**Hand-over after visit: caged X8 camera drone**

The customer is an aerial filming company with its own workshop. It builds and repairs the aircraft its crews take on set. It wants a caged X8 camera drone: eight 7-inch propellers in four coaxial pairs, flown by a pilot through a video link. Crews fly it close to actors, walls and door frames. They need 50 a year.

What it must do:

- Carry a 2 kg cinema camera through full-throttle manoeuvres, with a static thrust of at least 3.5 times the take-off weight.
- Weigh no more than 1.9 kg without battery and cinema camera.
- Stand ready to fly in a transport case with a floor of 500 x 500 mm.
- Let the crew tilt the cinema camera by hand from level to at least 45 degrees up, in locked steps of no more than 8 degrees. The setting must not slip in flight.
- Keep rotor vibration out of the picture.
- Brush along a flat wall without the wall reaching a blade.
- Let a crew change a damaged motor on set with hand tools and no soldering.

What it must fit:

- Their six-cell packs: 22.2 V, about 0.8 kg, up to 160 x 50 x 46 mm. Packs are changed without tools, and the aircraft lands with the pack fitted.
- Cinema cameras with 1/4-20 or 3/8-16 threads in the base. The camera is fed at pack voltage through an XT60 connector.
- Their pilot camera: 20 mm wide, with an M2 thread in each side. It must tilt from level to at least 35 degrees up.

They fly in dry weather only, from streets, grass and dusty ground. Landing spots are chosen by the crew.

The designer's answer:

**What the brief means in loads**

Take-off mass is 1.8 + 0.8 + 2 = 4.6 kg, or 45 N. Hover needs 5.6 N from each rotor. The motor I choose gives 0.32 N m for seconds at 21,700 rpm, which is 727 W. Ideal thrust on a 178 mm disc is (2 x 1.2 x 0.0248 x 727²)^(1/3) = 32 N, and I take 25 N. For full throttle I take 84 N from the camera on its plate, about 4.3 times its weight.

**Cage and rotors**

1. *The guard rings are the arms.* Separate arms inside ducts would need a wall 84 mm high round four 199 mm circles. In 1 mm nylon that is about 210 g, and it catches side wind. Three flat tiers do the job: a ring below, a ring above, and a guard between the two propellers. Guards and standoffs weigh roughly 80 g before screws.

2. *Motors face each other.* Lower motors stand on the bottom rings and upper ones hang from the top rings. The shaft ends are 76 - 2 x 33.1 = 9.8 mm apart, so a 6 mm nut and a 7 mm propeller hub can leave their shaft. Blade tips run 4.6 mm inside the ring's inner radius.

3. *Rings and guards are 7075-T6, 4 and 2 mm thick.* Phenolic laminate is about ten times less stiff (7.5 against 72 GPa), too soft for a motor arm. 6061 would bend at half the load. Carbon sheet would be lighter for its stiffness. I accept the extra mass for a metal that bends before it splits.

4. *The rings are channelled underneath.* Channels 4.4 mm wide leave 0.8 mm walls and roof. They take out about 24 g a ring and 12 g a guard, 216 g in all. Solid parts would bring 1.8 kg to about 2 kg, over the limit. Hubs, root spokes and screw seats stay solid. All channels face down to drain, so there are two hands of ring.

5. *The root spoke is the strong one.* If it carried 25 N alone, the stress at the band would be 25 x 93.5 / (6.5 x 4² / 6) = 135 MPa, against about 500 MPa at yield.

**Drive and current**

6. *Eight 2806.5 outrunners at 1,300 rpm/V, direct drive.* They give 7.3 mN m/A, so 0.2 N m continuous takes 28 A and 0.32 N m takes 44 A. The speed controllers are rated at 65 A a channel. Two 6 x 12 x 4 ball bearings carry each rotor. Lower rotors pull away from their base, and a screw in the shaft's end retains them.

7. *Copper bars split the battery current.* Eight motors draw about 350 A at peak and 220 A at their rating. Two 8 x 2.5 mm bars carry this, not the board's copper. The battery plugs take 250 A steadily. The flight controller holds the total to 225 A after 5 s.

**Body between the cages**

8. *Two phenolic plates 47 mm apart, 2.5 mm thick, on twelve posts.* Phenolic insulates beside open boards and lets radio through. At equal thickness it weighs half as much as aluminium. Each ring is held to its plate by three screws on 12 mm spacers.

9. *Pack below, camera above.* Slung underneath, the camera would compete with the pack for room and need legs taller than itself. With 38 mm legs the floor is 54 mm up. Take off the 1.5 mm pad, the 46 mm pack and two 1.5 mm layers of strap, as its end folds back under the pack, and 3.5 mm remains. Two straps hold the pack without tools.

**Camera: isolated, tilting, locked**

10. *Four gel bushings carry a floating subframe.* Aluminium sleeves 8.5 mm long limit the squeeze of the gel.

11. *The plate hinges at its tail, and two folding links prop its nose.* The links are 36 and 46 mm long. With the camera on the foremost 1/4-20 hole, the knee sees up to 2.9 N m. A friction clamp at 4 mm radius would need 2,900 / (0.15 x 4) = 4.8 kN with no margin, more than an M4 screw of grade 8.8 is normally tightened to. An M3 index screw at 7.5 mm radius carries about 390 N in shear instead.

12. *Six tapped holes at 36 degrees meet four plain ones at 45 degrees.* Like a vernier, they give 14 settings from 0 to 50 degrees, with a largest step of 6.4. The thinner link sees about 150 MPa in bending, against 240 MPa for 6061.

13. *The 3 mm phenolic camera plate* has its weakest section at the cross slots: 1.96 N m on 67 mm of width gives 19 MPa, before stress concentration. A factor of 3 at a notch makes that under 60 MPa, against a bending strength of about 100 MPa. Its holes run from 3 to 77.5 mm ahead of the hinge, so the camera can be shifted for balance.

14. *The pilot camera is held by friction* between two cheeks. Wave washers press with 30 N, which at 0.15 friction and 2 mm radius gives 18 N mm on two sides. The 9 g camera needs less than 2 N mm.

**Leads**

Motor leads run along the root spokes. Upper ones go down the middle posts, tied clear of the propellers. All eight plugs enter through the floor and stand 8 mm proud for the fingers. The battery leads are tied to a saddle in the tail panel.

**Making 50 a year**

- Rings, guards and flat plates: routed from sheet, with no tooling to pay back. Inside corners are rounded for the cutter.
- Posts, standoffs and spacers: turned from 6061. Tilt blocks: milled.
- Links: laser-cut 6061, then drilled, and tapped where needed.
- Walls, pods, panels and legs: printed PA12, with 0.2 mm play a side. The bay prints are 0.3 mm short, so the deck seats on metal.
- Battery pads: laser-cut rubber. Bus bars: laser-cut copper, tinned.
- Power board and flight controller: FR4 boards, etched and fitted with their components.
- Bought: motors, propellers, speed controllers, radios, antennas, gel bushings, plugs, straps and fasteners.

**Assembly and service**

1. Fit pads, straps, lug studs and wall posts to the floor plate.
2. Build each ring with its motor, propeller and leads. Bolt on the lower four with middle posts and legs.
3. Slide on the walls. Fit the power board, speed controllers, flight controller, video unit and receiver.
4. Add pods, dipoles, panels and the pilot camera.
5. Fit standoffs and guards, then the deck, subframe and links.
6. Bolt on the upper rings and plug in the motors from below. Add the camera plate and video antennas.

To change an upper motor, take off the camera plate (three screws). Then undo two nuts and four screws, cut the ties and pull one plug. The ring comes away with the motor, and four more screws and the propeller nut free it. A lower ring comes off downward with its leg, after two nuts and four screws, once both plugs of its corner are pulled.

**Check against the brief**

- 2 kg camera at full throttle: plate and links hold by calculation. Deck, subframe and bushings are to be tested.
- Thrust: 8 x 25 N less 10% for the coaxial pairs is 180 N, 4 times the weight, for 5 s. To be tested. After that the current limit holds it to 4 x (225 / 350)^(2/3), or about 3 times, which is short of 3.5. If 5 s isn't enough for the customer, motors, plugs, leads and packs must bear 350 x (3.5 / 4)^(3/2), or about 290 A, steadily, and up to 350 A with nets. The motors' 0.38 kg would grow by 290 / 225, or 0.11 kg, which alone uses up the mass limit, so the customer would have to choose between the two.
- Mass: the budget was 1.5 kg. The parts add up to an estimated 1.71 kg and the leads to roughly 0.1 kg, together about 1.8 kg. That doesn't yet show 1.9 kg is kept, as the 0.1 kg left must cover nets, longer legs, the thumb screw and the camera screws. To be weighed with them.
- Case: met, 420 x 444 mm.
- Camera tilt: range and steps met, 0 to 50 degrees, largest step 6.4. Tilting by hand is missed, as the index screw needs a hex key. A thumb screw must replace it, with a slim stem past the knee to a knob, as fingers can't turn one 60 mm inside the 24 mm gap under the level plate. At 4 degrees an upper front ring stands in the knob's way, and the screw needs 8 mm to back out. So a 12 mm knob must end no more than 38 mm from the middle, 17 mm inside the plate's edge. Whether fingers can turn it there has to be tried, and it must be tested for staying tight. It can't look below level.
- Camera threads and XT60 feed: met, with a 10 A fuse. Flat-headed camera screws in both threads must come with each aircraft. With the plate level, their 3 mm heads leave 3.5 mm over the folded links. A 6.35 mm cap head would clear the links by only 0.15 mm, and the loaded plate sags more than that.
- Vibration: to be tested. I estimate the frame's lowest mode near 37 Hz, which the rotors pass as they spin up.
- Wall contact: met for a flat wall, as the rings reach 10.6 mm beyond the blades. The open cage won't stop fingers or thin branches, and a hard knock bends a ring. So near actors, a net must close each cage, too fine and too taut for a finger to reach the blade tips 10.6 mm inside, and it must unhook for a motor change. Its mass and loss of thrust have to be worked out: at 1.9 kg the aircraft needs 3.5 x 46 = 161 N of its 180 N, so only a tenth may go.
- Motor change: met without soldering on set, if spare motors are kept with their plugs already on.
- Pack: met on firm, flat ground, with 3.5 mm to spare, but missed on grass, where the aircraft can touch down on its pack. A stone could then pierce a cell and start a fire, so longer legs are needed, their length found by trial. The packs need matching 8 mm plugs.
- Pilot camera: met, 40 degrees.
- Dusty ground: not shown. The bay and the motors are open to the air, so the boards need a protective coating, and take-offs from dust have to be tried.

Two further weak spots. The feet are only 85 x 109 mm apart, so with a camera on top the aircraft needs level ground. It could tip with its rotors turning, so the legs must move outward, as far as the rings' strength and a tipping sum with the longer legs say. At an estimated 45 A in hover, a 5 Ah pack is empty in 6.7 minutes.

Open points, not yet in the model that follows:

- Needed before release: nets, legs, the thumb screw, the camera screws, the boards' coating, the mass and thrust with them, and the customer's answer on thrust.

design.py (build123d, millimetres) builds the pieces and their assembly, and ends with product, the parts list, where each made piece names the folder of its shop programs. Its other words: bodies: what moves as one, the first standing still; joins: how the copies of a body hold; joints: a tree, each at 0 in the pose drawn; after: joints that move first; holds_by: the pair that keeps a setting, or hand, or load; stops: copies that meet at the end of a range; loops: pins that close a linkage; cables: drawn only; order: each copy with the way it comes from, and how far; show: about six seconds of the product at work; comes_out: pulls right out; carries: the load of its use; yearly: how many are made in a year; spec: the ratings, loads, sizes and flows of such a product; drives: what moves each axis; tools: tool points with their payload; balances: it walks, flies, swims or balances. Part 1 of 3:

FILE: design.py
"""Caged 7-inch X8 camera drone. The nose points to -x, the left side to -y; the legs stand on z = 0."""
import math

from build123d import *


# Cages
MOTOR_X, MOTOR_Y = 110.5, 122.5
RING_OUT, RING_IN, RING_T = 99.5, 93.5, 4
BAND_R = (RING_OUT + RING_IN) / 2
HUB_R, HUB_BORE, SPOKE_W, ROOT_SPOKE_W = 14, 8.5, 6, 6.5
SPOKE_ANGLES = (120, 240)  # of the outer spokes, from the root spoke
LUG_R, LUG_ANGLE, LUG_BOSS = 92.5, 25, 5
LUG_WASHER_T = 1.5  # under the deck, so that the screws end just above their nuts
STANDOFF_ANGLES = (80, 160, 240)  # from the root spoke; the rings of a cage are mirror images, so the tiers are staggered
GUARD_T, GUARD_EYE, BRACE_W = 2, 3.5, 7
# Channels underneath keep the aluminium rings and guards light; hubs, root spokes, spoke ends and screw seats stay solid
CHANNEL_W, CHANNEL_ROOF, CHANNEL_STOP = 4.4, 0.8, 3.5  # in a band they stop so many degrees short of each seat and spoke
SPOKE_CHANNEL, BRACE_CHANNELS = (24, 84), (25, 73)  # radii of its ends; half lengths in the inner and the outer bar
POST_D, STANDOFF_L, SPACER_L = 5, 37, 12
TAP_DEPTH, CORE_DEPTH = 8, 10.5
M2_HOLE, M3_HOLE, M4_HOLE = 2.2, 3.2, 4.2
M3_CSK, M4_CSK = 6.8, 9  # seats for ISO 10642
LEG_D, LEG_H, LEG_COLLAR_D, LEG_COLLAR_H = 12, 38, 15, 6
LEG_BORE, M3_WASHER_D, M3_WASHER_T = 7.6, 7, 0.5

# Body
PLATE_T = 2.5
BODY_X, BODY_Y, HORN_X, HORN_Y, WAIST_R = 84.5, 96, 27, 39, 93
TONGUE_X, TONGUE_W = 106, 29
SIDE_POST, END_POST = (9, 91), (80.5, 16)
PILOT_HOLE = (80, 9)
WALL_R, WALL_T, SLEEVE_D, WALL_RIB_D, PRINT_GAP = 101, 2, 8, 2.4, 0.2
POD_W, POD_Y = 20, 105
POD_SILL, POD_KEY, POD_PILOT, POD_PILOT_L = 12, 5.5, 2.3, 9  # its lower and upper key, and the hole for its screw
PANEL_T = 6
SHELF_L, SHELF_W, SHELF_T = 24, 25, 9
DECK_WINDOW, DECK_VENT_X = 46, -40  # the window runs forward over the video unit and lets its heat out
STRAP_W, STRAP_T, STRAP_END_Y = 20, 1.5, -116
# The pack, up to 160 x 50 x 46, lies lengthwise under the floor, 5 clear of the ground; each strap takes 206 of its 300 to go round it
PACK_W, STRAP_SLOT_Y, BUCKLE_Y, REAR_BUCKLE_Y = 50, 22, -68, -6
PAD_L, PAD_W, PAD_T, PAD_X, PAD_NOTCH = 76, 40, 1.5, 39, 10

# Levels
Z_LOWER = LEG_H + RING_T
Z_GUARD = Z_LOWER + STANDOFF_L
Z_MID = Z_GUARD + GUARD_T / 2
Z_UPPER = Z_GUARD + GUARD_T + STANDOFF_L
Z_FLOOR = Z_LOWER + SPACER_L
Z_BAY = Z_FLOOR + PLATE_T
Z_DECK = Z_UPPER - SPACER_L
Z_ROOF = Z_DECK - PLATE_T
BAY_H = Z_ROOF - Z_BAY
PRINT_H = BAY_H - 0.3  # the deck seats on the posts, never on a print

# Motor 2806.5: four M3 on a 19 mm circle, M5 propeller shaft
# The facing shafts end 9.8 apart, so that a nut and a propeller come off between them
MOTOR_D, MOTOR_H, MOTOR_PCD, SHAFT_D, SHAFT_TOP = 32.9, 19.1, 19, 5, 33.1
BASE_T, TUBE_D, TUBE_TOP, SHOULDER_Z = 4.2, 14, 14.5, 16.6
STATOR_D, STATOR_H, STATOR_Z, TEETH, POLES = 28, 6.5, 7.5, 12, 14
YOKE_Z, YOKE_TOP, YOKE_BORE = 6.5, 15.5, 31.3
BEARING_BORE, BEARING_D, BEARING_W, BEARING_Z = 6, 12, 4, (2, 10.5)
PROP_R, PROP_PITCH, PROP_HUB_D, PROP_HUB_H = 88.9, 88.9, 13.5, 7
# radius, chord, thickness, sweep
BLADE = ((4, 10, 2.6, 0), (12, 14, 2.3, 0.5), (22, 18.5, 1.9, 1), (35, 20.5, 1.6, 1.5), (49, 19.5, 1.4, 1.5), (63, 16.5, 1.2, 1.3), (76, 12.5, 1, 0.8), (84, 9.8, 0.8, 0.2), (PROP_R - 0.1, 5, 0.6, -1.5))
BLADE_ANGLES = (102, 15, 111, 97, 40, 24, 98, 38)
LEAD_D, LEAD_PITCH, TIE_R, TIE_W = 2.1, 2.15, 86, 2.5
WRAP_R, WRAP_H, WRAP_T = (11, 78), 3, 0.4
POST_TIE_Z, POST_LANE = 14, (POST_D + LEAD_D) / 2 + LEAD_PITCH  # an upper motor's leads are tied beside the middle post, level with each propeller
NUT_FLANGE_D, NUT_H = 11.8, 6  # low M5 propeller nut
# MR60 plugs, 30 A steady and 60 A peak: all eight go up through the floor plate, and stand out far enough to be pinched by their ends
PLUG_W, PLUG_H, PLUG_L, SOCKET_L, PLUG_NOSE, PLUG_PITCH = 19, 8, 12, 12, 6, 5.5  # estimated sizes
PLUG_ANGLES, PLUG_PROUD, PHASE_D = (7, -11), 8, 3.4  # from the root spoke, for the lower and the upper motor
CONTACT_D, CONTACT_GRIP = 3.5, 0.04  # the slit pins are sprung over their size

# Camera mount
SUB_T, SUB_NOSE_X, SUB_NOSE_W, SUB_TIP_R = 3, -76, 31, 9.5
SUB_WINDOW = 38
DAMPERS = ((-53, 0), (0, -61), (35, 0), (0, 61))
GEL_D, GEL_UNDER, GEL_OVER = 18, 3.5, 2  # as fitted, squeezed by a sixth
GEL_NECK, BUSH_D = 11, 8  # the sleeve seats on 31 mm2 of deck round the press nut's hole
WASHER_D, WASHER_T = 18, 2
PRESS_NUT_HOLE, PRESS_NUT_H, PRESS_NUT_D = 4.2, 1.5, 5.6  # M3 broaching nuts under the deck
KNURL_D = 4.28  # the knurl is 4.68 over its crests and cuts its own grooves; drawn plain
STUD_L = 20
SLEEVE_L = GEL_UNDER + SUB_T + GEL_OVER
Z_SUB = Z_DECK + GEL_UNDER
Z_WASHER = Z_DECK + SLEEVE_L
BLOCK_W, BLOCK_AXIS = 10, 12
BLOCK_TAP, BLOCK_CORE = 6.3, 8
Z_PIVOT = Z_SUB + SUB_T + BLOCK_AXIS
PIVOT_X, PIVOT_Y, FOOT_X, EYE_REACH = 16.5, 42.5, -70, 96.5
TILT = 8
TILT_MIN, TILT_MAX = 0, 50
LOWER_STAY_T, UPPER_STAY_T, STAY_Y = 4, 3, -1
M4_WASHER_D, M4_WASHER_T = 9, 0.8
# The two stays fold back under the plate, and an index screw beside their knee locks them into one strut of the length wanted.
LOWER_STAY_L, STAY_W, TOE_X, TOE_R, HEEL_R, SKIRT, FAN_L = 36, 5.5, -2, 1.5, 2.5, (2, -7), 20
UPPER_STAY_L = LOWER_STAY_L + FOOT_X - (PIVOT_X - EYE_REACH)
# Six tapped holes against four plain ones give 0, 4, 8, 12, 16, 20, 23, 27, 30, 37, 40, 42, 49 and 50 degrees of tilt
INDEX_R, LOBE_R, LOWER_INDEX, UPPER_INDEX = 7.5, 11, range(0, 181, 36), range(0, 136, 45)
INDEX_SET, INDEX_TURNS = LOWER_INDEX[3], 17  # this hole serves 8, 27 and 42 degrees
# Camera plate, measured from its hinge line; 6.5 takes 1/4-20 screws, 10 takes 3/8-16
CAM_T, CAM_TAIL, CAM_HALF = 3, 11, 61.5
CAM_OUTLINE = ((-130, 16.5), (-106, 26), (-45, CAM_HALF), (CAM_TAIL, CAM_HALF), (CAM_TAIL, 33))
CAM_HOLES = {3: ((-124.5, 0), (-123, 15.5), (-72.5, 19), (-27.5, 58), (0, 58)),
             6.5: ((-77.5, 0), (-60.5, 0), (-60.5, 12.5), (-31.5, 12.5), (-26, 0), (-3, 12.5)),
             8: ((-108.5, 12.5), (-52.5, 40))}
CAM_KEYHOLES, CAM_SPARE_CSK = (-47.5, -13.5), (-86.5, 29.5)
CAM_SLOT_W = 3.2
CAM_SLOTS = (((-105.5, 21.5), (-80, 21.5)), ((-70.5, 29.5), (-50, 29.5)), ((-42, 36), (-42, 57.5)), ((7.5, 36), (7.5, 57)), ((-78.5, 37.5), (-56, 50.5)))

# Pilot camera and its cheeks
FPV_X, FPV_W, FPV_TAP, FPV_TILT, FPV_SWING = -139, 20, 4.5, 14, 40
WAVE_T = 0.5  # wave washers, 0.9 high when free, keep the friction of its pivot
CHEEK_T, CHEEK_FRONT, CHEEK_NOSE, CHEEK_BACK, TAB_X, TAB_L = 2, -149, 10.5, -89, -96.5, 9

# Electronics: boards on the 30.5 mm square
VOLTS = 22.2
STACK_PITCH, BAY_X = 30.5, 50
PCB_T, GROMMET_H, GROMMET_HOLE, SHORT_SPACER, LONG_SPACER = 1.6, 4.6, 4.2, 4, 7
Z_GROMMETS = [Z_BAY + SHORT_SPACER + k * (GROMMET_H + LONG_SPACER) for k in range(3)]
Z_BOARDS = [z + (GROMMET_H - PCB_T) / 2 for z in Z_GROMMETS]
Z_FC, Z_OVERHEAD = Z_BOARDS[2] + PCB_T, Z_ROOF - 6
ESC_L, ESC_W, PHASE_PADS, PHASE_Y, FEED_X, FEED_Y, SIGNAL_X = 44, 46, (3.5, 10, 16.5), 21, 19, 5, -19.5
FC_L, FC_W, BOARD_R = 54, 46, 3
ESC_SOCKET, VIDEO_SOCKET, GPS_SOCKET, RADIO_SOCKET, FC_INLET = (-23.5, 6.2), (-5.3, 19), (5.3, 19), (0, -19), (23, -16)
SH_L, SH_H, PH_H, PH_PITCH = 4.3, 3, 6, 2  # JST SH and PH sockets
POWER_W, POWER_PITCH, OUTLET_PLUG, AVIONICS_PLUG, XT30_H, XT30_PITCH = 46, 36, (5, 19.2), (0.5, -19.2), 11, 5
POWER_R = (POWER_W - POWER_PITCH) / 2  # the power board's corners run round its screws, clear of the printed walls
BAR_L, BAR_W, BAR_T, BAR_Y = 42, 8, 2.5, 6.5  # copper bus bars of 20 mm2
BATTERY_LAP, FEED_LAPS, SPARK_LAP = 12, (-16, -5), 3  # where the leads are soldered along a bar
Z_POWER = Z_BAY + SHORT_SPACER
Z_BAR = Z_POWER + PCB_T
VIDEO_L, VIDEO_W, VIDEO_H = 44, 38, 14
Z_VIDEO = Z_BAY + SHORT_SPACER  # air passes under it
RADIO_Y, RADIO_L, RADIO_W, TAPE_T = -58, 24, 18, 1
GPS_X, GPS_W, GPS_POCKET = 96.5, 20, 4
OUTLET_X, OUTLET_L, OUTLET_W, OUTLET_SCREWS, OUTLET_PINS = 59, 15.8, 8.3, 20.5, 7.2  # XT60E-M
MAIN_D = 6.3
Z_MAIN = Z_BAR + BAR_T + MAIN_D / 2
SADDLE_L, SADDLE_W, SADDLE_T, RELIEF_X = 7, 2 * BAR_Y + MAIN_D, 3, 75.2  # the battery leads are tied down here
SMA_Y, SMA_Z, SMA_RISE, SMA_D, SMA_AF, SMA_WALL = 99.5, 96, 52, 6.35, 8, 2.5  # SMA bulkhead, 1/4-36
STEM_D, STEM_PATH, HEAD_D, HEAD_H = 4.2, ((145, 152), (165, 176), (176, 200), (178, 229)), 16, 13
DIPOLE_LEAN, DIPOLE_T, DIPOLE_TIES = 13, 4.1, (-7, 13)

CORNERS = ((-1, -1), (1, -1), (1, 1), (-1, 1))
SEATS = [(sx, sy, upper) for upper in (False, True) for sx, sy in CORNERS]
ON_BASE = (Align.CENTER, Align.CENTER, Align.MIN)
UNDER_TOP = (Align.CENTER, Align.CENTER, Align.MAX)
FLIP = Rot(180, 0, 0)


def polar(r, angle, x=0, y=0):
    return x + r * math.cos(math.radians(angle)), y + r * math.sin(math.radians(angle))


def four(x, y):
    return [(sx * x, sy * y) for sx, sy in CORNERS]


def both_sides(points):
    return sorted({(x, side * y) for x, y in points for side in (-1, 1)})


def from_motor(r, angle=0):
    """A point of the rear right quarter, by its radius from the motor and its angle from the root spoke."""
    return polar(r, 225 + angle, MOTOR_X, MOTOR_Y)


def square(x=0, pitch=STACK_PITCH):
    return [(x + u, v) for u, v in four(pitch / 2, pitch / 2)]


def corners_of(sketch):
    """The vertices at which an open sketch's outline is not smooth."""
    found = []
    for vertex in sketch.vertices():
        ways = [edge.tangent_at(end) for edge in sketch.edges() for end in (0, 1) if (edge.position_at(end) - Vector(vertex)).length < 1e-5]
        if len(ways) == 2 and abs(ways[0].dot(ways[1])) < 0.9999:
            found.append(vertex)
    return found


def bar(a, b, width, mode=Mode.ADD):
    """A round-ended bar or slot between two centres, in the open sketch."""
    SlotCenterPoint((Vector(a) + Vector(b)) / 2, b, width, mode=mode)


def holes(points, d):
    with Locations(*points):
        Circle(d / 2, mode=Mode.SUBTRACT)


def countersink(points, top, hole=M4_HOLE, seat=M4_CSK):
    """90 degree seats, in the open part."""
    with Locations(*[(x, y, top) for x, y in points]):
        CounterSinkHole(hole / 2, seat / 2, counter_sink_angle=90)


def stay_pose(tilt):
    """The eye under the camera plate and the knee, as (x, z), at that tilt."""
    eye = polar(EYE_REACH, 180 - tilt, PIVOT_X, Z_PIVOT)
    span = math.dist(eye, (FOOT_X, Z_PIVOT))
    at_foot = math.degrees(math.acos(max((LOWER_STAY_L**2 + span**2 - UPPER_STAY_L**2) / (2 * LOWER_STAY_L * span), -1)))
    return eye, polar(LOWER_STAY_L, heading((FOOT_X, Z_PIVOT), eye) - at_foot, FOOT_X, Z_PIVOT)


def index_tilt(knee_angle):
    """The tilt at which the stays stand that far apart."""
    gearing = math.sqrt(LOWER_STAY_L * UPPER_STAY_L / (EYE_REACH * (PIVOT_X - FOOT_X)))
    return 2 * math.degrees(math.asin(gearing * math.sin(math.radians(knee_angle / 2))))


def heading(a, b):
    return math.degrees(math.atan2(b[1] - a[1], b[0] - a[0]))


EYE, KNEE = stay_pose(TILT)
INDEX_PLACE = polar(INDEX_R, heading((FOOT_X, Z_PIVOT), KNEE) - INDEX_SET, *KNEE)
TOP_SWING = math.radians(-heading(*stay_pose(TILT_MAX)) - TILT_MAX)  # between the upper stay and the plate
HEEL_L = (BLOCK_AXIS - HEEL_R - (STAY_W - HEEL_R) * math.cos(TOP_SWING)) / math.sin(TOP_SWING)  # the high stop
FOOT_Y, EYE_Y = STAY_Y - LOWER_STAY_T - BLOCK_W / 2, STAY_Y + UPPER_STAY_T + BLOCK_W / 2
SUB_BLOCKS = ((FOOT_X, FOOT_Y), *both_sides([(PIVOT_X, PIVOT_Y - BLOCK_W / 2)]))
CAM_BLOCKS = ((-EYE_REACH, EYE_Y), *both_sides([(0, PIVOT_Y + BLOCK_W / 2)]))
LUGS = four(*from_motor(LUG_R, LUG_ANGLE)) + four(*from_motor(LUG_R, -LUG_ANGLE))
MIDDLE_POSTS = four(*from_motor(BAND_R))
WALL_POSTS = four(*SIDE_POST) + four(*END_POST)
POWER_HOLES, POD_SCREWS = square(BAY_X, POWER_PITCH), both_sides([(0, SIDE_POST[1])])
CHEEK_Y = (FPV_W + CHEEK_T) / 2
SMA_SEAT = Plane((0, SMA_Y, SMA_Z), x_dir=(1, 0, 0), z_dir=(0, *polar(1, SMA_RISE)))
DIPOLE_SEAT = Plane(Plane((0, POD_Y, Z_MID), x_dir=(1, 0, 0), z_dir=(0, 1, 0)).location * Rot(0, 0, DIPOLE_LEAN))
# The back faces of the rear right quarter's lower and upper motor plug, with z = 0 on the floor of the bay; each goes in along its plane's z
POCKETS = [Plane((*from_motor(WALL_R + WALL_T + PLUG_H / 2 + 1, angle), -PLATE_T - PLUG_PROUD), x_dir=(*polar(1, 135 + angle), 0), z_dir=(0, 0, 1)) for angle in PLUG_ANGLES]


# Routed plates

def band_channels(lands, x=0):
    """A channel from each solid land of a band to the next, in the open sketch."""
    angles = sorted(set(lands))
    for start, end in zip(angles, angles[1:]):
        with BuildLine(mode=Mode.PRIVATE):
            arc = CenterArc((x, 0), BAND_R, start + CHANNEL_STOP, end - start - 2 * CHANNEL_STOP)
        SlotArc(arc, CHANNEL_W)


def make_ring():
    """Guard ring and motor arm in one, drawn with its channelled underside up; the root spoke points along +x."""
    lugs = [polar(LUG_R, angle) for angle in (-LUG_ANGLE, LUG_ANGLE)]
    with BuildPart() as ring:
        with BuildSketch() as plan:
            Circle(RING_OUT)
            Circle(RING_IN, mode=Mode.SUBTRACT)
            Circle(HUB_R)
            for angle, width in ((0, ROOT_SPOKE_W), *[(angle, SPOKE_W) for angle in SPOKE_ANGLES]):
                with Locations(Rot(0, 0, angle)):
                    Rectangle(BAND_R, width, align=(Align.MIN, Align.CENTER))
            with Locations(*lugs):
                Circle(LUG_BOSS)
            fillet([v for v in corners_of(plan) if v.X > 0 and abs(v.Y) > 20], 9)
            fillet(corners_of(plan), 4.5)
            Circle(HUB_BORE / 2, mode=Mode.SUBTRACT)
            holes([polar(MOTOR_PCD / 2, 45 + 90 * k) for k in range(4)], M3_HOLE)
            holes(lugs + [polar(BAND_R, angle) for angle in (0, *STANDOFF_ANGLES)], M3_HOLE)
        extrude(amount=RING_T)
        with BuildSketch(Plane.XY.offset(RING_T)):
            band_channels([LUG_ANGLE, *STANDOFF_ANGLES, *SPOKE_ANGLES, 360 - LUG_ANGLE])
            for angle in SPOKE_ANGLES:
                bar(*[polar(r, angle) for r in SPOKE_CHANNEL], CHANNEL_W)
        extrude(amount=CHANNEL_ROOF - RING_T, mode=Mode.SUBTRACT)
    return ring.part


def make_mirrored_ring():
    """The other hand, so that every ring has its flat face up and its channels drain."""
    with BuildPart() as ring:
        add(make_ring())
        mirror(about=Plane.XZ, mode=Mode.REPLACE)
    return ring.part


def make_guard():
    """Middle tier of two cages with the brace between them, drawn with its channelled underside up; the motors stand on the x axis."""
    eyes = [polar(BAND_R, 225 + side * angle, MOTOR_X) for angle in STANDOFF_ANGLES for side in (-1, 1)]
    inner, outer = eyes[0], eyes[1]
    band = RING_OUT - RING_IN
    with BuildPart() as guard:
        with BuildSketch() as plan:
            Polygon((0, inner[1] - band / 2), (MOTOR_X, inner[1] - band / 2), (MOTOR_X, RING_OUT), (0, RING_OUT), align=None)
            with Locations((MOTOR_X, 0)):
                Circle(RING_OUT)
                Circle(RING_IN, mode=Mode.SUBTRACT)
            Polygon((MOTOR_X, 0), inner, (inner[0], inner[1] - band / 2), (0, inner[1] - band / 2), (0, -2 * RING_OUT),
                    polar(2 * RING_OUT, 225 + STANDOFF_ANGLES[0], MOTOR_X), align=None, mode=Mode.SUBTRACT)
            with Locations(inner, outer):
                Circle(GUARD_EYE)
            mirror(about=Plane.YZ)
            fillet(corners_of(plan), 2)
            with BuildSketch(mode=Mode.SUBTRACT) as window:
                with Locations((0, inner[1] + band / 2)):
                    Rectangle(2 * MOTOR_X, RING_OUT - BRACE_W - inner[1] - band / 2, align=(Align.CENTER, Align.MIN))
                holes([(-MOTOR_X, 0), (MOTOR_X, 0)], 2 * RING_OUT)
                fillet(window.vertices().group_by(Axis.Y)[-1], 10)
                fillet(corners_of(window), 6)
            holes([(side * x, y) for x, y in eyes for side in (-1, 1)], M3_HOLE)
        extrude(amount=GUARD_T)
        with BuildSketch(Plane.XY.offset(GUARD_T)):
            band_channels([round(heading((MOTOR_X, 0), eye)) for eye in eyes], MOTOR_X)
            mirror(about=Plane.YZ)
            for x, y in zip(BRACE_CHANNELS, (inner[1], RING_OUT - BRACE_W / 2)):
                bar((-x, y), (x, y), CHANNEL_W)
        extrude(amount=CHANNEL_ROOF - GUARD_T, mode=Mode.SUBTRACT)
    return guard.part


def body_plan():
    """The outline and the holes that deck and floor plate share."""
    with BuildSketch() as plan:
        with BuildLine():
            Line((0, BODY_Y), (HORN_X, BODY_Y))
            ThreePointArc((HORN_X, BODY_Y), from_motor(WAIST_R), (BODY_X, HORN_Y))
            Line((BODY_X, HORN_Y), (BODY_X, 0))
            mirror(about=Plane.XZ)
            mirror(about=Plane.YZ)
        make_face()
        Rectangle(TONGUE_X, TONGUE_W, align=(Align.MAX, Align.CENTER))
        fillet([v for v in corners_of(plan) if abs(v.Y) < TONGUE_W], 7)
        fillet(corners_of(plan), 3)
        holes(LUGS + MIDDLE_POSTS + WALL_POSTS, M3_HOLE)
        holes(four(*PILOT_HOLE), M2_HOLE)
        with Locations(*both_sides([(TAB_X, CHEEK_Y)])):
            SlotOverall(TAB_L + 1.7, CHEEK_T + 0.2, mode=Mode.SUBTRACT)
    return plan.sketch


def make_deck():
    with BuildPart() as deck:
        with BuildSketch():
            add(body_plan())
            with Locations((DECK_VENT_X, 0)):
                RectangleRounded(DECK_WINDOW / 2 - DECK_VENT_X, DECK_WINDOW, 8, align=(Align.MIN, Align.CENTER), mode=Mode.SUBTRACT)
            holes(DAMPERS, PRESS_NUT_HOLE)
            with Locations((OUTLET_X, 0)):
                RectangleRounded(OUTLET_L + 0.3, OUTLET_W + 0.3, 1.3, mode=Mode.SUBTRACT)
            holes([(OUTLET_X + side * OUTLET_SCREWS / 2, 0) for side in (-1, 1)], 2.6)
        extrude(amount=PLATE_T)
    return deck.part


def make_floor_plate():
    """Drawn with its underside up; the screws over the pack are countersunk."""
    with BuildPart() as floor:
        with BuildSketch() as plan:
            add(body_plan())
            with Locations(*both_sides([END_POST])):  # land round the tail's countersinks
                Circle(M3_CSK / 2 + PLATE_T)
            fillet(corners_of(plan), 3)
            holes(both_sides([END_POST]) + POD_SCREWS, M3_HOLE)
            with Locations(*both_sides([(0, STRAP_SLOT_Y), (BAY_X, STRAP_SLOT_Y)])):
                SlotOverall(STRAP_W + 4, 4, mode=Mode.SUBTRACT)
            for pocket, angle in zip(POCKETS, PLUG_ANGLES):  # ways for the motors' plugs
                for sx, sy in CORNERS:
                    with Locations((sx * pocket.origin.X, sy * pocket.origin.Y)):
                        RectangleRounded(PLUG_W + 0.8, PLUG_H + 0.8, 1.5, rotation=sx * sy * (135 + angle), mode=Mode.SUBTRACT)
        extrude(amount=PLATE_T)
        countersink(WALL_POSTS + square(-BAY_X) + square() + POWER_HOLES, PLATE_T, M3_HOLE, M3_CSK)
    return floor.part


def make_cheek():
    """Side plate of the pilot camera; y is the height above the middle of the bay."""
    top = BAY_H / 2
    with BuildPart() as cheek:
        with BuildSketch() as plan:
            Polygon((CHEEK_FRONT, 0), (CHEEK_BACK, 0), (CHEEK_BACK, top), (CHEEK_FRONT + 11, top), (CHEEK_FRONT, CHEEK_NOSE), align=None)
            fillet([v for v in plan.vertices() if v.Y > 0 and v.X < CHEEK_BACK - 1], 6)
            with Locations((TAB_X, top)):
                Rectangle(TAB_L, 2 * PLATE_T)
            holes([(TAB_X + side * (TAB_L / 2 + 0.5), top + 0.5) for side in (-1, 1)], 1.8)  # cutter reliefs
            with BuildSketch(mode=Mode.SUBTRACT) as windows:
                Polygon((-144, 5), (-123, 5), (-123, 17), (-136, 17), (-144, 9), align=None)
                with Locations((-103.5, 11)):
                    Rectangle(21, 12)
                fillet(windows.vertices(), 2)
            mirror(about=Plane.XZ)
            holes([(FPV_X, 0), (-108, 0), (-104, 0), (-100, 0)], M2_HOLE)
        extrude(amount=CHEEK_T)
    return cheek.part


def make_subframe():
    """The floating plate, drawn with its countersunk underside up."""
    side, tail = DAMPERS[3], DAMPERS[2]
    edge = heading(tail, side) - 90
    with BuildPart() as subframe:
        with BuildSketch() as plan:
            with BuildLine():
                Line((SUB_NOSE_X, 0), (SUB_NOSE_X, SUB_NOSE_W / 2))
                ThreePointArc((SUB_NOSE_X, SUB_NOSE_W / 2), (-35, 32), polar(SUB_TIP_R, 150, *side))
                ThreePointArc(polar(SUB_TIP_R, 150, *side), polar(SUB_TIP_R, 90, *side), polar(SUB_TIP_R, edge, *side))
                Line(polar(SUB_TIP_R, edge, *side), polar(SUB_TIP_R, edge, *tail))
                RadiusArc(polar(SUB_TIP_R, edge, *tail), polar(SUB_TIP_R, 0, *tail), SUB_TIP_R)
                mirror(about=Plane.XZ)
            make_face()
            holes(both_sides([(-33, 34)]), 14)
            fillet(corners_of(plan), 2)
            RectangleRounded(SUB_WINDOW, SUB_WINDOW, 8, mode=Mode.SUBTRACT)
            holes(DAMPERS, GEL_NECK)
        extrude(amount=SUB_T)
        countersink([(x, -y) for x, y in SUB_BLOCKS], SUB_T)
    return subframe.part


def make_camera_plate():
    with BuildPart() as plate:
        with BuildSketch() as plan:
            with BuildLine():
                Polyline((CAM_OUTLINE[0][0], 0), *CAM_OUTLINE)
                mirror(about=Plane.XZ)
                ThreePointArc(CAM_OUTLINE[-1], (CAM_TAIL - 7.5, 0), (CAM_TAIL, -CAM_OUTLINE[-1][1]))
            make_face()
            fillet(corners_of(plan), 4)
            for d, points in CAM_HOLES.items():
                holes(both_sides(points), d)
            for x in CAM_KEYHOLES:
                holes([(x, 0)], 10)
                holes([(x + 4.5, 0)], 6.5)
            for (ax, ay), (bx, by) in CAM_SLOTS:
                for side in (-1, 1):
                    bar((ax, side * ay), (bx, side * by), CAM_SLOT_W, Mode.SUBTRACT)
        extrude(amount=CAM_T)
        countersink([*CAM_BLOCKS, *both_sides([CAM_SPARE_CSK])], CAM_T)
    return plate.part


def tube(outer, bore, length):
    with BuildPart() as part:
        Cylinder(outer / 2, length, align=ON_BASE)
        Hole(bore / 2)
    return part.part


def make_bushing_washer():
    return tube(WASHER_D, M3_HOLE, WASHER_T)


# Aluminium pieces

def tapped_post(length):
    """Round standoff, tapped M3 at both ends."""
    with BuildPart() as post:
        with BuildSketch(Plane.XZ):
            half = [(0, CORE_DEPTH + 0.75), (1.25, CORE_DEPTH), (1.25, TAP_DEPTH), (1.5, TAP_DEPTH), (1.5, 0), (POST_D / 2 - 0.2, 0), (POST_D / 2, 0.2)]
            Polygon(*half, *[(r, length - z) for r, z in reversed(half)], align=None)
        revolve(axis=Axis.Z)
    return post.part


def make_cage_standoff():
    return tapped_post(STANDOFF_L)


def make_body_post():
    return tapped_post(BAY_H)


def round_spacer(length, outer=POST_D, bore=M3_HOLE):
    with BuildPart() as part:
        Cylinder(outer / 2, length, align=ON_BASE)
        chamfer(part.edges().filter_by(GeomType.CIRCLE), 0.2)
        Hole(bore / 2)
    return part.part


def make_ring_spacer():
    return round_spacer(SPACER_L)


def make_lug_spacer():
    """Tapped M3 right through: it locks its screw in the plate as a stud, so that a ring goes on and off with one tool."""
    return round_spacer(SPACER_L, bore=3)


def make_bushing_sleeve():
    return round_spacer(SLEEVE_L, BUSH_D)  # limits the squeeze of the gel


def stay_plan(length):
    """A stay's boss, its arm and the lobe round its knee, under one straight back."""
    with BuildSketch() as plan:
        with Locations((length, 0)):
            Circle(LOBE_R)
        with Locations((length, STAY_W)):
            Rectangle(2 * LOBE_R, LOBE_R, align=(Align.CENTER, Align.MIN), mode=Mode.SUBTRACT)
        Rectangle(length, STAY_W, align=(Align.MIN, Align.MIN))
        Circle(BLOCK_W / 2)
    return plan.sketch


def index_holes(length, angles):
    return [polar(INDEX_R, -angle, length) for angle in angles]


def make_upper_stay():
    """From the eye block to the knee; the heel of its fan meets the plate at full tilt."""
    with BuildPart() as stay:
        with BuildSketch() as plan:
            add(stay_plan(UPPER_STAY_L))
            with BuildSketch():
                Polygon((-HEEL_L, STAY_W - HEEL_R), SKIRT, (FAN_L, STAY_W - HEEL_R), align=None)
                offset(amount=HEEL_R)
            fillet(corners_of(plan), 1.5)
            holes([(0, 0), (UPPER_STAY_L, 0)], M4_HOLE)
            holes(index_holes(UPPER_STAY_L, UPPER_INDEX), M3_HOLE)
        extrude(amount=UPPER_STAY_T)
    return stay.part


def make_lower_stay():
    """From the foot block to the knee, tapped for the foot's screw and the index screw; the level plate lies on its toe."""
    with BuildPart() as stay:
        with BuildSketch() as plan:
            add(stay_plan(LOWER_STAY_L))
            bar((0, 0), (TOE_X, BLOCK_AXIS - TOE_R), 2 * TOE_R)
            fillet(corners_of(plan), 1.5)
            holes([(0, 0)], 4)
            holes([(LOWER_STAY_L, 0)], M4_HOLE)
            holes(index_holes(LOWER_STAY_L, LOWER_INDEX), 3)
        extrude(amount=LOWER_STAY_T)
    return stay.part


def make_tilt_block():
    """Stands on z = 0, tapped M4 from below; the pivot hole runs along y."""
    with BuildPart() as block:
        with BuildSketch(Plane.XZ):
            Rectangle(BLOCK_W, BLOCK_AXIS, align=(Align.CENTER, Align.MIN))
            with Locations((0, BLOCK_AXIS)):
                Circle(BLOCK_W / 2)
                Circle(M4_HOLE / 2, mode=Mode.SUBTRACT)
        extrude(amount=BLOCK_W / 2, both=True)
        with BuildSketch(Plane.XZ):
            Polygon((0, 0), (2, 0), (2, BLOCK_TAP), (1.65, BLOCK_TAP), (1.65, BLOCK_CORE), (0, BLOCK_CORE + 0.6), align=None)
        revolve(axis=Axis.Z, mode=Mode.SUBTRACT)
    return block.part


# Printed pieces

def make_wall():
    """The rear right and the front left quarter of the bay's wall, on two posts, with a rib down each end. Each pocket holds a motor's socket."""
    face = (polar(SLEEVE_D / 2 - 0.3, 17, *SIDE_POST), from_motor(WALL_R), polar(SLEEVE_D / 2 - 0.3, 74, *END_POST))
    back = (polar(SLEEVE_D / 2 - 0.3 - WALL_T, 17, *SIDE_POST), from_motor(WALL_R + WALL_T), polar(SLEEVE_D / 2 - 0.3 - WALL_T, 74, *END_POST))
    with BuildPart() as wall:
        with BuildSketch():
            with BuildLine():
                ThreePointArc(*face)
                ThreePointArc(*back)
                Line(face[0], back[0])
                Line(face[2], back[2])
            make_face()
            with Locations(SIDE_POST, END_POST):
                Circle(SLEEVE_D / 2)
                Circle(POST_D / 2 + PRINT_GAP, mode=Mode.SUBTRACT)
            with Locations(polar(SLEEVE_D / 2, 37, *SIDE_POST), polar(SLEEVE_D / 2, 54, *END_POST)):
                Circle(WALL_RIB_D / 2)
        extrude(amount=PRINT_H)
        with BuildSketch(*[pocket.offset(PLATE_T + PLUG_PROUD) for pocket in POCKETS]):
            RectangleRounded(PLUG_W + 2 * WALL_T, PLUG_H + 2 * WALL_T, 2.5)
            Rectangle(PLUG_W + 2 * PRINT_GAP, PLUG_H + 2 * PRINT_GAP, mode=Mode.SUBTRACT)
        extrude(amount=SOCKET_L)
    return wall.part


def make_mirrored_wall():
    with BuildPart() as wall:
        add(make_wall())
        mirror(about=Plane.XZ, mode=Mode.REPLACE)
    return wall.part


def make_side_pod():
    """Keyed behind two wall sleeves at its foot and its head, and screwed to the floor; carries the SMA socket on its roof and the dipole on its face."""
    key, back, neck = SIDE_POST[1] - SLEEVE_D / 2, BODY_Y - 0.5, SIDE_POST[1] + 2
    room_back, room_front, sill = back + WALL_T, POD_Y - WALL_T, Z_BAY + POD_SILL

    def roof(y, depth=0):
        return y, SMA_Z - (y - SMA_Y) / math.tan(math.radians(SMA_RISE)) - depth / math.sin(math.radians(SMA_RISE))

    with BuildPart() as pod:
        with BuildSketch(Plane.XY.offset(Z_BAY)) as plan:
            with Locations((0, key)):
                Rectangle(2 * SIDE_POST[0] - 4, POD_Y - key, align=(Align.CENTER, Align.MIN))
            with Locations((0, back)):
                Rectangle(POD_W, POD_Y - back, align=(Align.CENTER, Align.MIN))
            fillet(plan.vertices().group_by(Axis.Y)[-1], 1.5)
            holes(four(*SIDE_POST), SLEEVE_D + 2 * PRINT_GAP)
        extrude(amount=PRINT_H)
        with BuildSketch(Plane.YZ):
            Polygon(roof(back), roof(POD_Y), (POD_Y, Z_ROOF), (back, Z_ROOF), align=None)
            Polygon((key, sill), (neck, sill), (neck, Z_ROOF - POD_KEY), (key, Z_ROOF - POD_KEY), align=None)
        extrude(amount=POD_W, both=True, mode=Mode.SUBTRACT)
        with BuildSketch(Plane.YZ):  # the hollow
            Polygon((room_back, Z_BAY), (room_front, Z_BAY), roof(room_front, SMA_WALL), roof(room_back, SMA_WALL), align=None)
        extrude(amount=POD_W / 2 - WALL_T, both=True, mode=Mode.SUBTRACT)
        with BuildSketch(Plane.YZ):  # the way into the bay; its sides keep the socket's hexagon from turning
            Polygon((neck, sill), (room_back, sill), roof(room_back, SMA_WALL), roof(neck, SMA_WALL), align=None)
        extrude(amount=SMA_AF / 2 + PRINT_GAP, both=True, mode=Mode.SUBTRACT)
        with BuildSketch(SMA_SEAT):
            Circle(SMA_D / 2 + PRINT_GAP)
        extrude(amount=-SMA_WALL, mode=Mode.SUBTRACT)
        with BuildSketch(DIPOLE_SEAT):
            Circle(1.75)
            with Locations(*[(side * (ROOT_SPOKE_W + 1) / 2, v) for v in DIPOLE_TIES for side in (-1, 1)]):
                Rectangle(1.4, TIE_W + 0.5)
        extrude(amount=-WALL_T, mode=Mode.SUBTRACT)
        with Locations((*POD_SCREWS[1], Z_BAY)):
            Cylinder(POD_PILOT / 2, POD_PILOT_L, align=ON_BASE, mode=Mode.SUBTRACT)
    return pod.part


def panel_plan():
    """An end panel with a groove for the wall sleeve on each side."""
    with BuildSketch() as plan:
        with Locations((END_POST[0], 0)):
            Rectangle(PANEL_T, 2 * END_POST[1] - 4)
        holes(four(*END_POST), SLEEVE_D + 2 * PRINT_GAP)
        with Locations((END_POST[0], 0)):
            Rectangle(PANEL_T, 2 * END_POST[1] - 13, align=(Align.MAX, Align.CENTER), mode=Mode.SUBTRACT)
    return plan.sketch


def make_nose_panel():
    with BuildPart() as panel:
        extrude(panel_plan(), amount=PRINT_H)
        with BuildSketch(Plane.YZ):  # open to the air before the video unit; the camera's lead passes the middle one
            with Locations((0, BAY_H / 2)), GridLocations(0, 8.5, 1, 5):
                RectangleRounded(17, 7, 2)
        extrude(amount=BODY_X, mode=Mode.SUBTRACT)
    return panel.part


def make_tail_panel():
    """Has a saddle for the battery leads inside, and a shelf for the satellite receiver outside."""
    root = END_POST[0] + PANEL_T / 2
    with BuildPart() as panel:
        extrude(panel_plan(), amount=PRINT_H)
        with BuildSketch(Plane.XZ) as shelf:
            Polygon((root, PRINT_H), (root, BAY_H - SHELF_T - 9), (root + 6, BAY_H - SHELF_T), (BODY_X + SHELF_L, BAY_H - SHELF_T), (BODY_X + SHELF_L, PRINT_H), align=None)
            fillet(shelf.vertices().group_by(Axis.Y)[1], 3)
        extrude(amount=SHELF_W / 2, both=True)
        with Locations((GPS_X, 0, BAY_H)):
            Box(GPS_W + 2 * PRINT_GAP, GPS_W + 2 * PRINT_GAP, GPS_POCKET, align=UNDER_TOP, mode=Mode.SUBTRACT)
        with BuildSketch(Plane.YZ):  # lead holes and air outlets
            with Locations(*[(side * BAR_Y, Z_MAIN - Z_BAY) for side in (-1, 1)]):
                Circle(MAIN_D / 2 + PRINT_GAP)
            with Locations((0, Z_MAIN - Z_BAY)):
                Circle(1.65)
            with Locations((0, BAY_H / 2 - 2), (0, BAY_H / 2 + 3.5)):
                SlotOverall(15, 3)
            with Locations((0, BAY_H - GPS_POCKET + 0.5)):
                SlotOverall(9, 3.5)
        extrude(amount=GPS_X - GPS_W / 2 + 2, mode=Mode.SUBTRACT)
        with Locations((END_POST[0], 0, Z_MAIN - MAIN_D / 2 - Z_BAY)):
            Box(SADDLE_L, SADDLE_W, SADDLE_T, align=(Align.MAX, Align.CENTER, Align.MAX))
    return panel.part


def make_leg():
    """Sits on a spacer, so that the ring's middle screw clamps through metal; its lip lies against the ring's rim, along +x."""
    seat_r, step = POST_D / 2 + PRINT_GAP, LEG_H - SPACER_L
    with BuildPart() as leg:
        with BuildSketch(Plane.XZ) as half:
            Polygon((LEG_BORE / 2, 0), (LEG_D / 2, 0), (LEG_D / 2, LEG_H - LEG_COLLAR_H - 2), (LEG_COLLAR_D / 2, LEG_H - LEG_COLLAR_H), (LEG_COLLAR_D / 2, LEG_H),
                    (seat_r, LEG_H), (seat_r, step), (LEG_BORE / 2, step), align=None)
            fillet(half.vertices().group_by(Axis.Y)[0].sort_by(Axis.X)[-1], 1)
        revolve(axis=Axis.Z)
        with BuildSketch(Plane.XY.offset(LEG_H)):
            Circle(LEG_COLLAR_D / 2)
            with Locations((RING_OUT - BAND_R + PRINT_GAP, 0)):
                Rectangle(LEG_D, 10, align=(Align.MIN, Align.CENTER), mode=Mode.INTERSECT)
        extrude(amount=RING_T)
    return leg.part


def make_battery_pad():
    """Non-slip rubber under half of the floor, notched round the boards' screws."""
    screws = [STACK_PITCH / 2, *[BAY_X + side * (STACK_PITCH + POWER_PITCH) / 4 for side in (-1, 1)]]
    with BuildPart() as pad:
        with BuildSketch() as plan:
            Rectangle(PAD_L, PAD_W)
            for x, y in both_sides([(x - PAD_X, STACK_PITCH / 2) for x in screws]):
                bar((x, y), (x, 2 * y), PAD_NOTCH, Mode.SUBTRACT)
            fillet(corners_of(plan), 2)
        extrude(amount=PAD_T)
    return pad.part


# Circuit boards

def make_flight_controller():
    """Bare board for the processor, gyro, barometer, log memory, regulators and sockets."""
    with BuildPart() as board:
        with BuildSketch():
            RectangleRounded(FC_L, FC_W, BOARD_R)
            holes(square(), GROMMET_HOLE)
        extrude(amount=PCB_T)
    return board.part


def make_power_board():
    with BuildPart() as board:
        with BuildSketch():
            RectangleRounded(POWER_W, POWER_W, POWER_R)
            holes(square(0, POWER_PITCH), M3_HOLE)
        extrude(amount=PCB_T)
    return board.part


def make_bus_bar():
    """Tinned copper, soldered on the power board; it carries one pole from the battery's lead to the speed controllers' leads."""
    with BuildPart() as bus:
        with BuildSketch():
            RectangleRounded(BAR_L, BAR_W, 1.5)
        extrude(amount=BAR_T)
    return bus.part


# The bought motor, with its mounting face on z = 0 and its leads toward +x

def make_motor_base():
    with BuildPart() as base:
        with BuildSketch() as plan:
            Circle(TUBE_D / 2 + 1)
            for k in range(4):
                bar((0, 0), polar(MOTOR_PCD / 2 + 1, 45 + 90 * k), 6)
            fillet(corners_of(plan), 2)
            holes([polar(MOTOR_PCD / 2, 45 + 90 * k) for k in range(4)], 3)
        extrude(amount=BASE_T)
        with Locations((TUBE_D / 2, 0, 0)):  # the leads' outlet
            Box(WRAP_R[0] - TUBE_D / 2, 5, WRAP_H, align=(Align.MIN, Align.CENTER, Align.MIN))
        Cylinder(TUBE_D / 2, TUBE_TOP, align=ON_BASE)
        Hole(BEARING_D / 2 - 1)
        Cylinder(BEARING_D / 2, BEARING_Z[0] + BEARING_W, align=ON_BASE, mode=Mode.SUBTRACT)
        with Locations((0, 0, BEARING_Z[1])):
            Cylinder(BEARING_D / 2, BEARING_W, align=ON_BASE, mode=Mode.SUBTRACT)
    return base.part


def make_motor_sleeve():
    """Flat sleeve over the three leads, along the spoke."""
    with BuildPart() as sleeve:
        with BuildSketch(Plane.YZ.offset(WRAP_R[0])):
            with Locations((0, WRAP_H / 2)):
                SlotOverall(2 * LEAD_PITCH + WRAP_H, WRAP_H)
                SlotOverall(2 * LEAD_PITCH + WRAP_H - 2 * WRAP_T, WRAP_H - 2 * WRAP_T, mode=Mode.SUBTRACT)
        extrude(amount=WRAP_R[1] - WRAP_R[0])
    return sleeve.part

def make_motor_bearing():
    with BuildPart() as bearing:
        Cylinder(BEARING_D / 2, BEARING_W, align=ON_BASE)
        Hole(BEARING_BORE / 2)
        with BuildSketch(Plane.XY, Plane.XY.offset(BEARING_W - 0.3)):
            Circle(BEARING_D / 2 - 0.8)
            Circle(BEARING_BORE / 2 + 0.8, mode=Mode.SUBTRACT)
        extrude(amount=0.3, mode=Mode.SUBTRACT)
    return bearing.part


def make_motor_stator():
    with BuildPart() as stator:
        with BuildSketch(Plane.XY.offset(STATOR_Z)):
            Circle(STATOR_D / 2)
            Circle(STATOR_D / 2 - 0.8, mode=Mode.SUBTRACT)
            with PolarLocations(STATOR_D / 2, TEETH, 180 / TEETH):
                Rectangle(3, 1.6, mode=Mode.SUBTRACT)
            with PolarLocations(10.5, TEETH):
                Rectangle(6, 1.8)
            Circle(TUBE_D / 2 + 1.4)
            Circle(TUBE_D / 2, mode=Mode.SUBTRACT)
        extrude(amount=STATOR_H)
    return stator.part


def make_motor_winding():
    """Twelve coils and the ring of wire that links them."""
    with BuildPart() as winding:
        with BuildSketch(*[Plane(Rot(0, 0, 360 / TEETH * k) * Plane.YZ.offset(8.8).location * Pos(0, STATOR_Z + STATOR_H / 2)) for k in range(TEETH)]):
            RectangleRounded(4.4, STATOR_H + 4, 2)
            Rectangle(1.8, STATOR_H, mode=Mode.SUBTRACT)
        extrude(amount=4.2)
        with BuildSketch(Plane.XY.offset(STATOR_Z - 1.5)):
            Circle(9.6)
            Circle(8.2, mode=Mode.SUBTRACT)
        extrude(amount=1)
    return winding.part


def make_motor_magnets():
    """Fourteen arc magnets on their locating ring."""
    with BuildPart() as magnets:
        with BuildSketch(Plane.XY.offset(YOKE_Z + 0.3)):
            Circle(YOKE_BORE / 2)
            Circle(STATOR_D / 2 + 0.25, mode=Mode.SUBTRACT)
        extrude(amount=STATOR_H + 1.5)
        with BuildSketch(Plane.XY.offset(YOKE_Z)):
            with PolarLocations(YOKE_BORE / 2, POLES):
                Rectangle(4, 1.5)
        extrude(amount=STATOR_H + 1, mode=Mode.SUBTRACT)
    return magnets.part


def make_motor_yoke():
    with BuildPart() as yoke:
        with BuildSketch(Plane.XY.offset(YOKE_Z)):
            Circle(MOTOR_D / 2)
            Circle(YOKE_BORE / 2, mode=Mode.SUBTRACT)
        extrude(amount=YOKE_TOP - YOKE_Z)
    return yoke.part


def make_motor_cap():
    rim = MOTOR_D / 2
    with BuildPart() as cap:
        with BuildSketch(Plane.XZ):
            Polygon((BEARING_BORE / 2, TUBE_TOP), (3.7, TUBE_TOP), (4.5, 17), (rim - 2, 16.4), (rim - 2, YOKE_TOP), (rim, YOKE_TOP), (rim, 17), (rim - 0.8, 17.7),
                    (7, 18.6), (6.5, MOTOR_H), (SHAFT_D / 2, MOTOR_H), (SHAFT_D / 2, SHOULDER_Z), (BEARING_BORE / 2, SHOULDER_Z), align=None)
        revolve(axis=Axis.Z)
        with BuildSketch(Plane.XY.offset(YOKE_TOP)) as vents:
            Circle(rim - 2.1)
            Circle(7.2, mode=Mode.SUBTRACT)
            with PolarLocations(11, 8):
                Rectangle(10, 1.3, mode=Mode.SUBTRACT)
            fillet(vents.vertices(), 1)
        extrude(amount=5, mode=Mode.SUBTRACT)
    return cap.part


def make_motor_shaft():
    """Hollow shaft, with the retaining screw's head under the lower bearing; the nut clamps propeller and cap on its shoulder."""
    with BuildPart() as shaft:
        with BuildSketch(Plane.XZ):
            Polygon((1.25, 0.5), (3.7, 0.5), (3.7, BEARING_Z[0]), (BEARING_BORE / 2, BEARING_Z[0]), (BEARING_BORE / 2, SHOULDER_Z), (SHAFT_D / 2, SHOULDER_Z),
                    (SHAFT_D / 2, SHAFT_TOP - 0.5), (2, SHAFT_TOP), (1.25, SHAFT_TOP), align=None)
        revolve(axis=Axis.Z)
    return shaft.part


def blade_section(r, chord, thick, sweep):
    angle = min(math.degrees(math.atan(PROP_PITCH / (2 * math.pi * r))), 29)
    with BuildSketch(Plane.YZ.offset(r)) as section:
        with BuildLine():
            foil = ((-0.5, 0.1), (-0.15, 0.75), (0.25, 0.85), (0.5, 0), (0.25, -0.15), (-0.15, 0.05), (-0.5, -0.1))
            points = [Vector(u * chord, (v - 0.3) * thick).rotate(Axis.Z, angle) + Vector(sweep, PROP_HUB_H / 2) for u, v in foil]
            Spline(*points)
            Line(points[-1], points[0])
        make_face()
    return section.sketch


def propeller(hand):
    """7 x 3.5 inch, three blades, top face up; hand 1 turns counter-clockwise."""
    with BuildPart() as blade:
        loft([blade_section(*row) for row in BLADE])
        if hand < 0:
            mirror(about=Plane.XZ, mode=Mode.REPLACE)
    with BuildPart() as prop:
        Cylinder(PROP_HUB_D / 2, PROP_HUB_H, align=ON_BASE)
        with PolarLocations(0, 3):
            add(blade.part)
        Hole(SHAFT_D / 2 + 0.025)
    return prop.part


def make_propeller_ccw():
    return propeller(1)


def make_propeller_cw():
    return propeller(-1)


# Other bought units

def make_motor_plug():
    """Plug on the motor's leads; it goes in along +z, and two bevelled corners key it."""
    with BuildPart() as plug:
        with BuildSketch():
            RectangleRounded(PLUG_W, PLUG_H, 1)
        extrude(amount=PLUG_L)
        extrude(plug_nose(0), amount=PLUG_NOSE)
        with Locations((0, 0, PLUG_L)), GridLocations(PLUG_PITCH, 0, 3, 1):
            Cylinder(CONTACT_D / 2, PLUG_NOSE, align=ON_BASE, mode=Mode.SUBTRACT)
    return plug.part


def plug_nose(play):
    with BuildSketch(Plane.XY.offset(PLUG_L)) as nose:
        Rectangle(PLUG_W - 2 + play, PLUG_H - 2 + play)
        chamfer(nose.vertices().group_by(Axis.X)[-1], 1)
    return nose.sketch


def make_motor_socket():
    with BuildPart() as socket:
        with BuildSketch(Plane.XY.offset(PLUG_L)):
            RectangleRounded(PLUG_W, PLUG_H, 1)
        extrude(amount=SOCKET_L)
        extrude(plug_nose(0.2), amount=PLUG_NOSE, mode=Mode.SUBTRACT)
        with Locations((0, 0, PLUG_L + PLUG_NOSE)), GridLocations(PLUG_PITCH, 0, 3, 1):
            Cylinder((CONTACT_D + CONTACT_GRIP) / 2, PLUG_NOSE - 0.5, align=UNDER_TOP)
    return socket.part


def cable_tie(width, height, head_in=1):
    """Drawn tight round a bundle that lies between z = 0 and its head."""
    with BuildPart() as tie:
        with BuildSketch(Plane.YZ):
            with Locations((0, height / 2)):
                RectangleRounded(width + 2, height + 2, 1)
                Rectangle(width, height, mode=Mode.SUBTRACT)
        extrude(amount=TIE_W / 2, both=True)
        with Locations((0, width / 2 - head_in, height + 0.5)):
            Box(4.4, 4.4, 3.2, align=ON_BASE)
    return tie.part


def make_cable_tie():
    return cable_tie(ROOT_SPOKE_W, RING_T + LEAD_D)


def make_post_tie():
    return cable_tie(POST_D, POST_D + LEAD_D + 2 * LEAD_PITCH, POST_D / 2)


def make_battery_lead_tie():
    return cable_tie(SADDLE_W, SADDLE_T + MAIN_D)


def parts_on_board(rows, z, align=ON_BASE):
    for places, length, width, height in rows:
        with Locations(*[(x, y, z) for x, y in places]):
            Box(length, width, height, align=align)


def make_speed_controller():
    """Four channels: transistors under a heat sink, twelve phase pads, two supply pads and the signal socket."""
    with BuildPart() as esc:
        with BuildSketch():
            RectangleRounded(ESC_L, ESC_W, BOARD_R)
            holes(square(), GROMMET_HOLE)
        extrude(amount=PCB_T)
        pads = [place for x in PHASE_PADS for place in four(x, PHASE_Y)]
        parts_on_board([(pads, 4, 3.4, 0.4), (both_sides([(FEED_X, FEED_Y)]), 5.5, 7, 0.4), ([(SIGNAL_X, 0)], SH_L, 10, SH_H),
                        ([(x, y) for x in (-9, -3, 3, 9) for y in (-14, -7, 0, 7, 14)], 5, 6, 1)], PCB_T)
        parts_on_board([(four(6, 6), 5, 5, 0.9), (four(6, 15) + four(15, 6), 5, 5, 1)], 0, UNDER_TOP)
    return esc.part


def make_heat_sink():
    with BuildPart() as sink:
        with BuildSketch(Plane.XY.offset(PCB_T + 1)):
            RectangleRounded(23, 35, 1.5)
        extrude(amount=3.5)
        with Locations((0, 0, PCB_T + 2.2)):
            with GridLocations(0, 3.5, 1, 9):
                Box(23, 2, 3, align=ON_BASE, mode=Mode.SUBTRACT)
    return sink.part


def make_grommet():
    with BuildPart() as grommet:
        Cylinder(3, GROMMET_H, align=ON_BASE)
        with Locations((0, 0, GROMMET_H / 2)):
            Cylinder(3, PCB_T, mode=Mode.SUBTRACT)
            Cylinder(GROMMET_HOLE / 2, PCB_T)
        Hole(1.5)
    return grommet.part


def make_video_unit():
    with BuildPart() as unit:
        with BuildSketch():
            RectangleRounded(VIDEO_L, VIDEO_W, 3)
        extrude(amount=VIDEO_H)
        with Locations((0, 0, VIDEO_H)):
            with GridLocations(0, 3.5, 1, 9):
                Box(VIDEO_L, 2, 2, align=UNDER_TOP, mode=Mode.SUBTRACT)
        with Locations(*square()):
            Cylinder(1.5, 5, align=ON_BASE, mode=Mode.SUBTRACT)
        with Locations(*[(VIDEO_L / 2 - 6, side * VIDEO_W / 2, 9) for side in (-1, 1)]):  # MMCX sockets
            Cylinder(1.8, 4, rotation=(90, 0, 0))
    return unit.part


def make_radio_receiver():
    with BuildPart() as radio:
        Box(RADIO_W, RADIO_L, 1.2, align=ON_BASE)
        parts_on_board([([(0, 0)], 13, 12, 2), ([(0, 9.5)], 6, 4.3, 3), ([(-5, -9.5), (5, -9.5)], 2.6, 2.6, 2)], 1.2)
    return radio.part


def make_foam_tape():
    with BuildPart() as tape:
        Box(16, 16, TAPE_T, align=ON_BASE)
    return tape.part


def make_satellite_board():
    with BuildPart() as board:
        Box(GPS_W, GPS_W, 2, align=ON_BASE)
    return board.part


def make_satellite_patch():
    with BuildPart() as patch:
        with BuildSketch(Plane.XY.offset(2)):
            RectangleRounded(18, 18, 2)
        extrude(amount=4)
        with BuildSketch(Plane.XY.offset(6)):
            RectangleRounded(14.5, 14.5, 0.5)
        extrude(amount=0.1)
        with Locations((1.5, 0, 6)):
            Cylinder(1, 0.6, align=ON_BASE)
    return patch.part


def make_outlet():
    """XT60E-M, with its two pins sunk in the shroud; its flange lies under the deck, whose underside is z = 0."""
    rim, depth = PLATE_T + 2, 8
    pins = [(side * OUTLET_PINS / 2, 0) for side in (-1, 1)]
    with BuildPart() as outlet:
        with BuildSketch():
            SlotOverall(27, OUTLET_W)
            holes([(side * OUTLET_SCREWS / 2, 0) for side in (-1, 1)], 2.5)
        extrude(amount=-3.5)
        with BuildSketch(Plane.XY.offset(-7)) as shell:
            Rectangle(OUTLET_L, OUTLET_W)
            chamfer(shell.vertices().group_by(Axis.X)[0], 2.4)
            fillet(shell.vertices(), 1.2)
        extrude(amount=7 + rim)
        with BuildSketch(Plane.XY.offset(rim)) as mouth:
            Rectangle(OUTLET_L - 1.6, OUTLET_W - 1.6)
            chamfer(mouth.vertices().group_by(Axis.X)[0], 2)
        extrude(amount=-depth, mode=Mode.SUBTRACT)
        with BuildSketch(Plane.XY.offset(rim - depth)):
            with Locations(*pins):
                Circle(CONTACT_D / 2)
            holes(pins, 1.5)
        extrude(amount=depth - 1)
        with Locations(*[(x, y, -7) for x, y in pins]):
            Cylinder(2.1, 4, align=UNDER_TOP)
    return outlet.part


def battery_plug(contact):
    """8 mm bullet plug in its housing; the lead enters at z = 0, and the contact's profile runs from the mouth to the axis."""
    with BuildPart() as plug:
        with BuildSketch(Plane.XZ):
            ribs = [point for z in (9, 13, 17, 21) for point in ((6.8, z), (6.3, z + 0.6), (6.8, z + 1.2))]
            Polygon((0, 0), (4.2, 0), (6.8, 7), *ribs, (6.8, 25), (5.8, 28), (5.8, 44), *contact, align=None)
        revolve(axis=Axis.Z)
    return plug.part


def make_plus_plug():
    """Female, where the minus plug is male, so that the pack goes on one way round only."""
    return battery_plug(((4, 44), (4, 30), (0, 30)))


def make_minus_plug():
    """Male, with its pin sunk in the shroud."""
    return battery_plug(((4.8, 44), (4.8, 30), (4, 30), (4, 42), (0, 42)))


def make_pilot_camera():
    """Looks along -x; its M2 side holes lie on the y axis."""
    with BuildPart() as camera:
        with Locations((2, 0, 0)):
            Box(12, FPV_W, FPV_W)
        chamfer(camera.edges().filter_by(Axis.X), 1.5)
        with BuildSketch(Plane.XZ.offset(FPV_W / 2), Plane.XZ.offset(FPV_TAP - FPV_W / 2)):
            Circle(1)
        extrude(amount=-FPV_TAP, mode=Mode.SUBTRACT)
    return camera.part


def make_pilot_lens():
    with BuildPart() as lens:
        with BuildSketch():
            with BuildLine():
                Polyline((-4, 0), (-4, 7), (-11, 7), (-15.5, 11.5), (-16.5, 11.5), (-16.5, 10.7), (-13.5, 7), (-14.5, 6.5), (-14.5, 4))
                RadiusArc((-14.5, 4), (-15.5, 0), -8.5)
                Line((-15.5, 0), (-4, 0))
            make_face()
        revolve(axis=Axis.X)
        with BuildSketch(Plane.YZ.offset(-10.5)):  # the ribs of the focus ring
            with PolarLocations(7, 24):
                Rectangle(0.8, 0.8)
        extrude(amount=4.5, mode=Mode.SUBTRACT)
    return lens.part


def hex_plan(across_flats, z):
    with BuildSketch(Plane.XY.offset(z)) as plan:
        RegularPolygon(across_flats / 2, 6, major_radius=False, rotation=30)
    return plan.sketch


def make_sma_socket():
    """Bulkhead socket; the roof of the pod lies between z = 0 and its hexagon."""
    with BuildPart() as socket:
        extrude(hex_plan(SMA_AF, -SMA_WALL), amount=-2)
        with Locations((0, 0, -SMA_WALL)):
            Cylinder(SMA_D / 2, 11, align=ON_BASE)
            Cylinder(1.8, 8, align=UNDER_TOP)
    return socket.part


def make_sma_nut():
    with BuildPart() as nut:
        Cylinder(5, 0.6, align=ON_BASE)
        extrude(hex_plan(SMA_AF, 0.6), amount=1.8)
        Hole(SMA_D / 2)
    return nut.part


def make_antenna_plug():
    with BuildPart() as plug:
        extrude(hex_plan(SMA_AF, 5.5), amount=6)
        with Locations((0, 0, 3.5)):
            Cylinder(SMA_AF / 2 - 0.1, 9, align=ON_BASE)
            Cylinder(SMA_D / 2, 5, align=ON_BASE, mode=Mode.SUBTRACT)
    return plug.part


def make_antenna_stem():
    """Semi-rigid coaxial stem of the right-hand side, with its boot."""
    boot = [SMA_SEAT.offset(z) for z in (12.5, 24, 27, 38)]
    with BuildPart() as stem:
        with BuildLine():
            Spline(boot[-1].origin, *[(0, y, z) for y, z in STEM_PATH], tangents=(SMA_SEAT.z_dir, (0, 0, 1)))
        with BuildSketch(boot[-1]):
            Circle(STEM_D / 2)
        sweep()
        for plane, d in zip(boot, (7, 7, 5.8, 5.8)):
            with BuildSketch(plane):
                Circle(d / 2)
        loft(ruled=True)
    return stem.part


def make_antenna_head():
    with BuildPart() as head:
        Cylinder(HEAD_D / 2, HEAD_H, align=ON_BASE)
        fillet(head.edges().filter_by(GeomType.CIRCLE), 1.5)
        with Locations((0, 0, 1.5)):
            Cylinder(HEAD_D / 2 - 1, HEAD_H - 3, align=ON_BASE, mode=Mode.SUBTRACT)
        Cylinder(STEM_D / 2, 1.5, align=ON_BASE, mode=Mode.SUBTRACT)
    return head.part


def make_antenna_element():
    with BuildPart() as element:
        Cylinder(STEM_D / 2, 1.5, align=ON_BASE)
        with Locations((0, 0, 1.5)):
            Cylinder(HEAD_D / 2 - 1, HEAD_H - 3, align=ON_BASE)
    return element.part
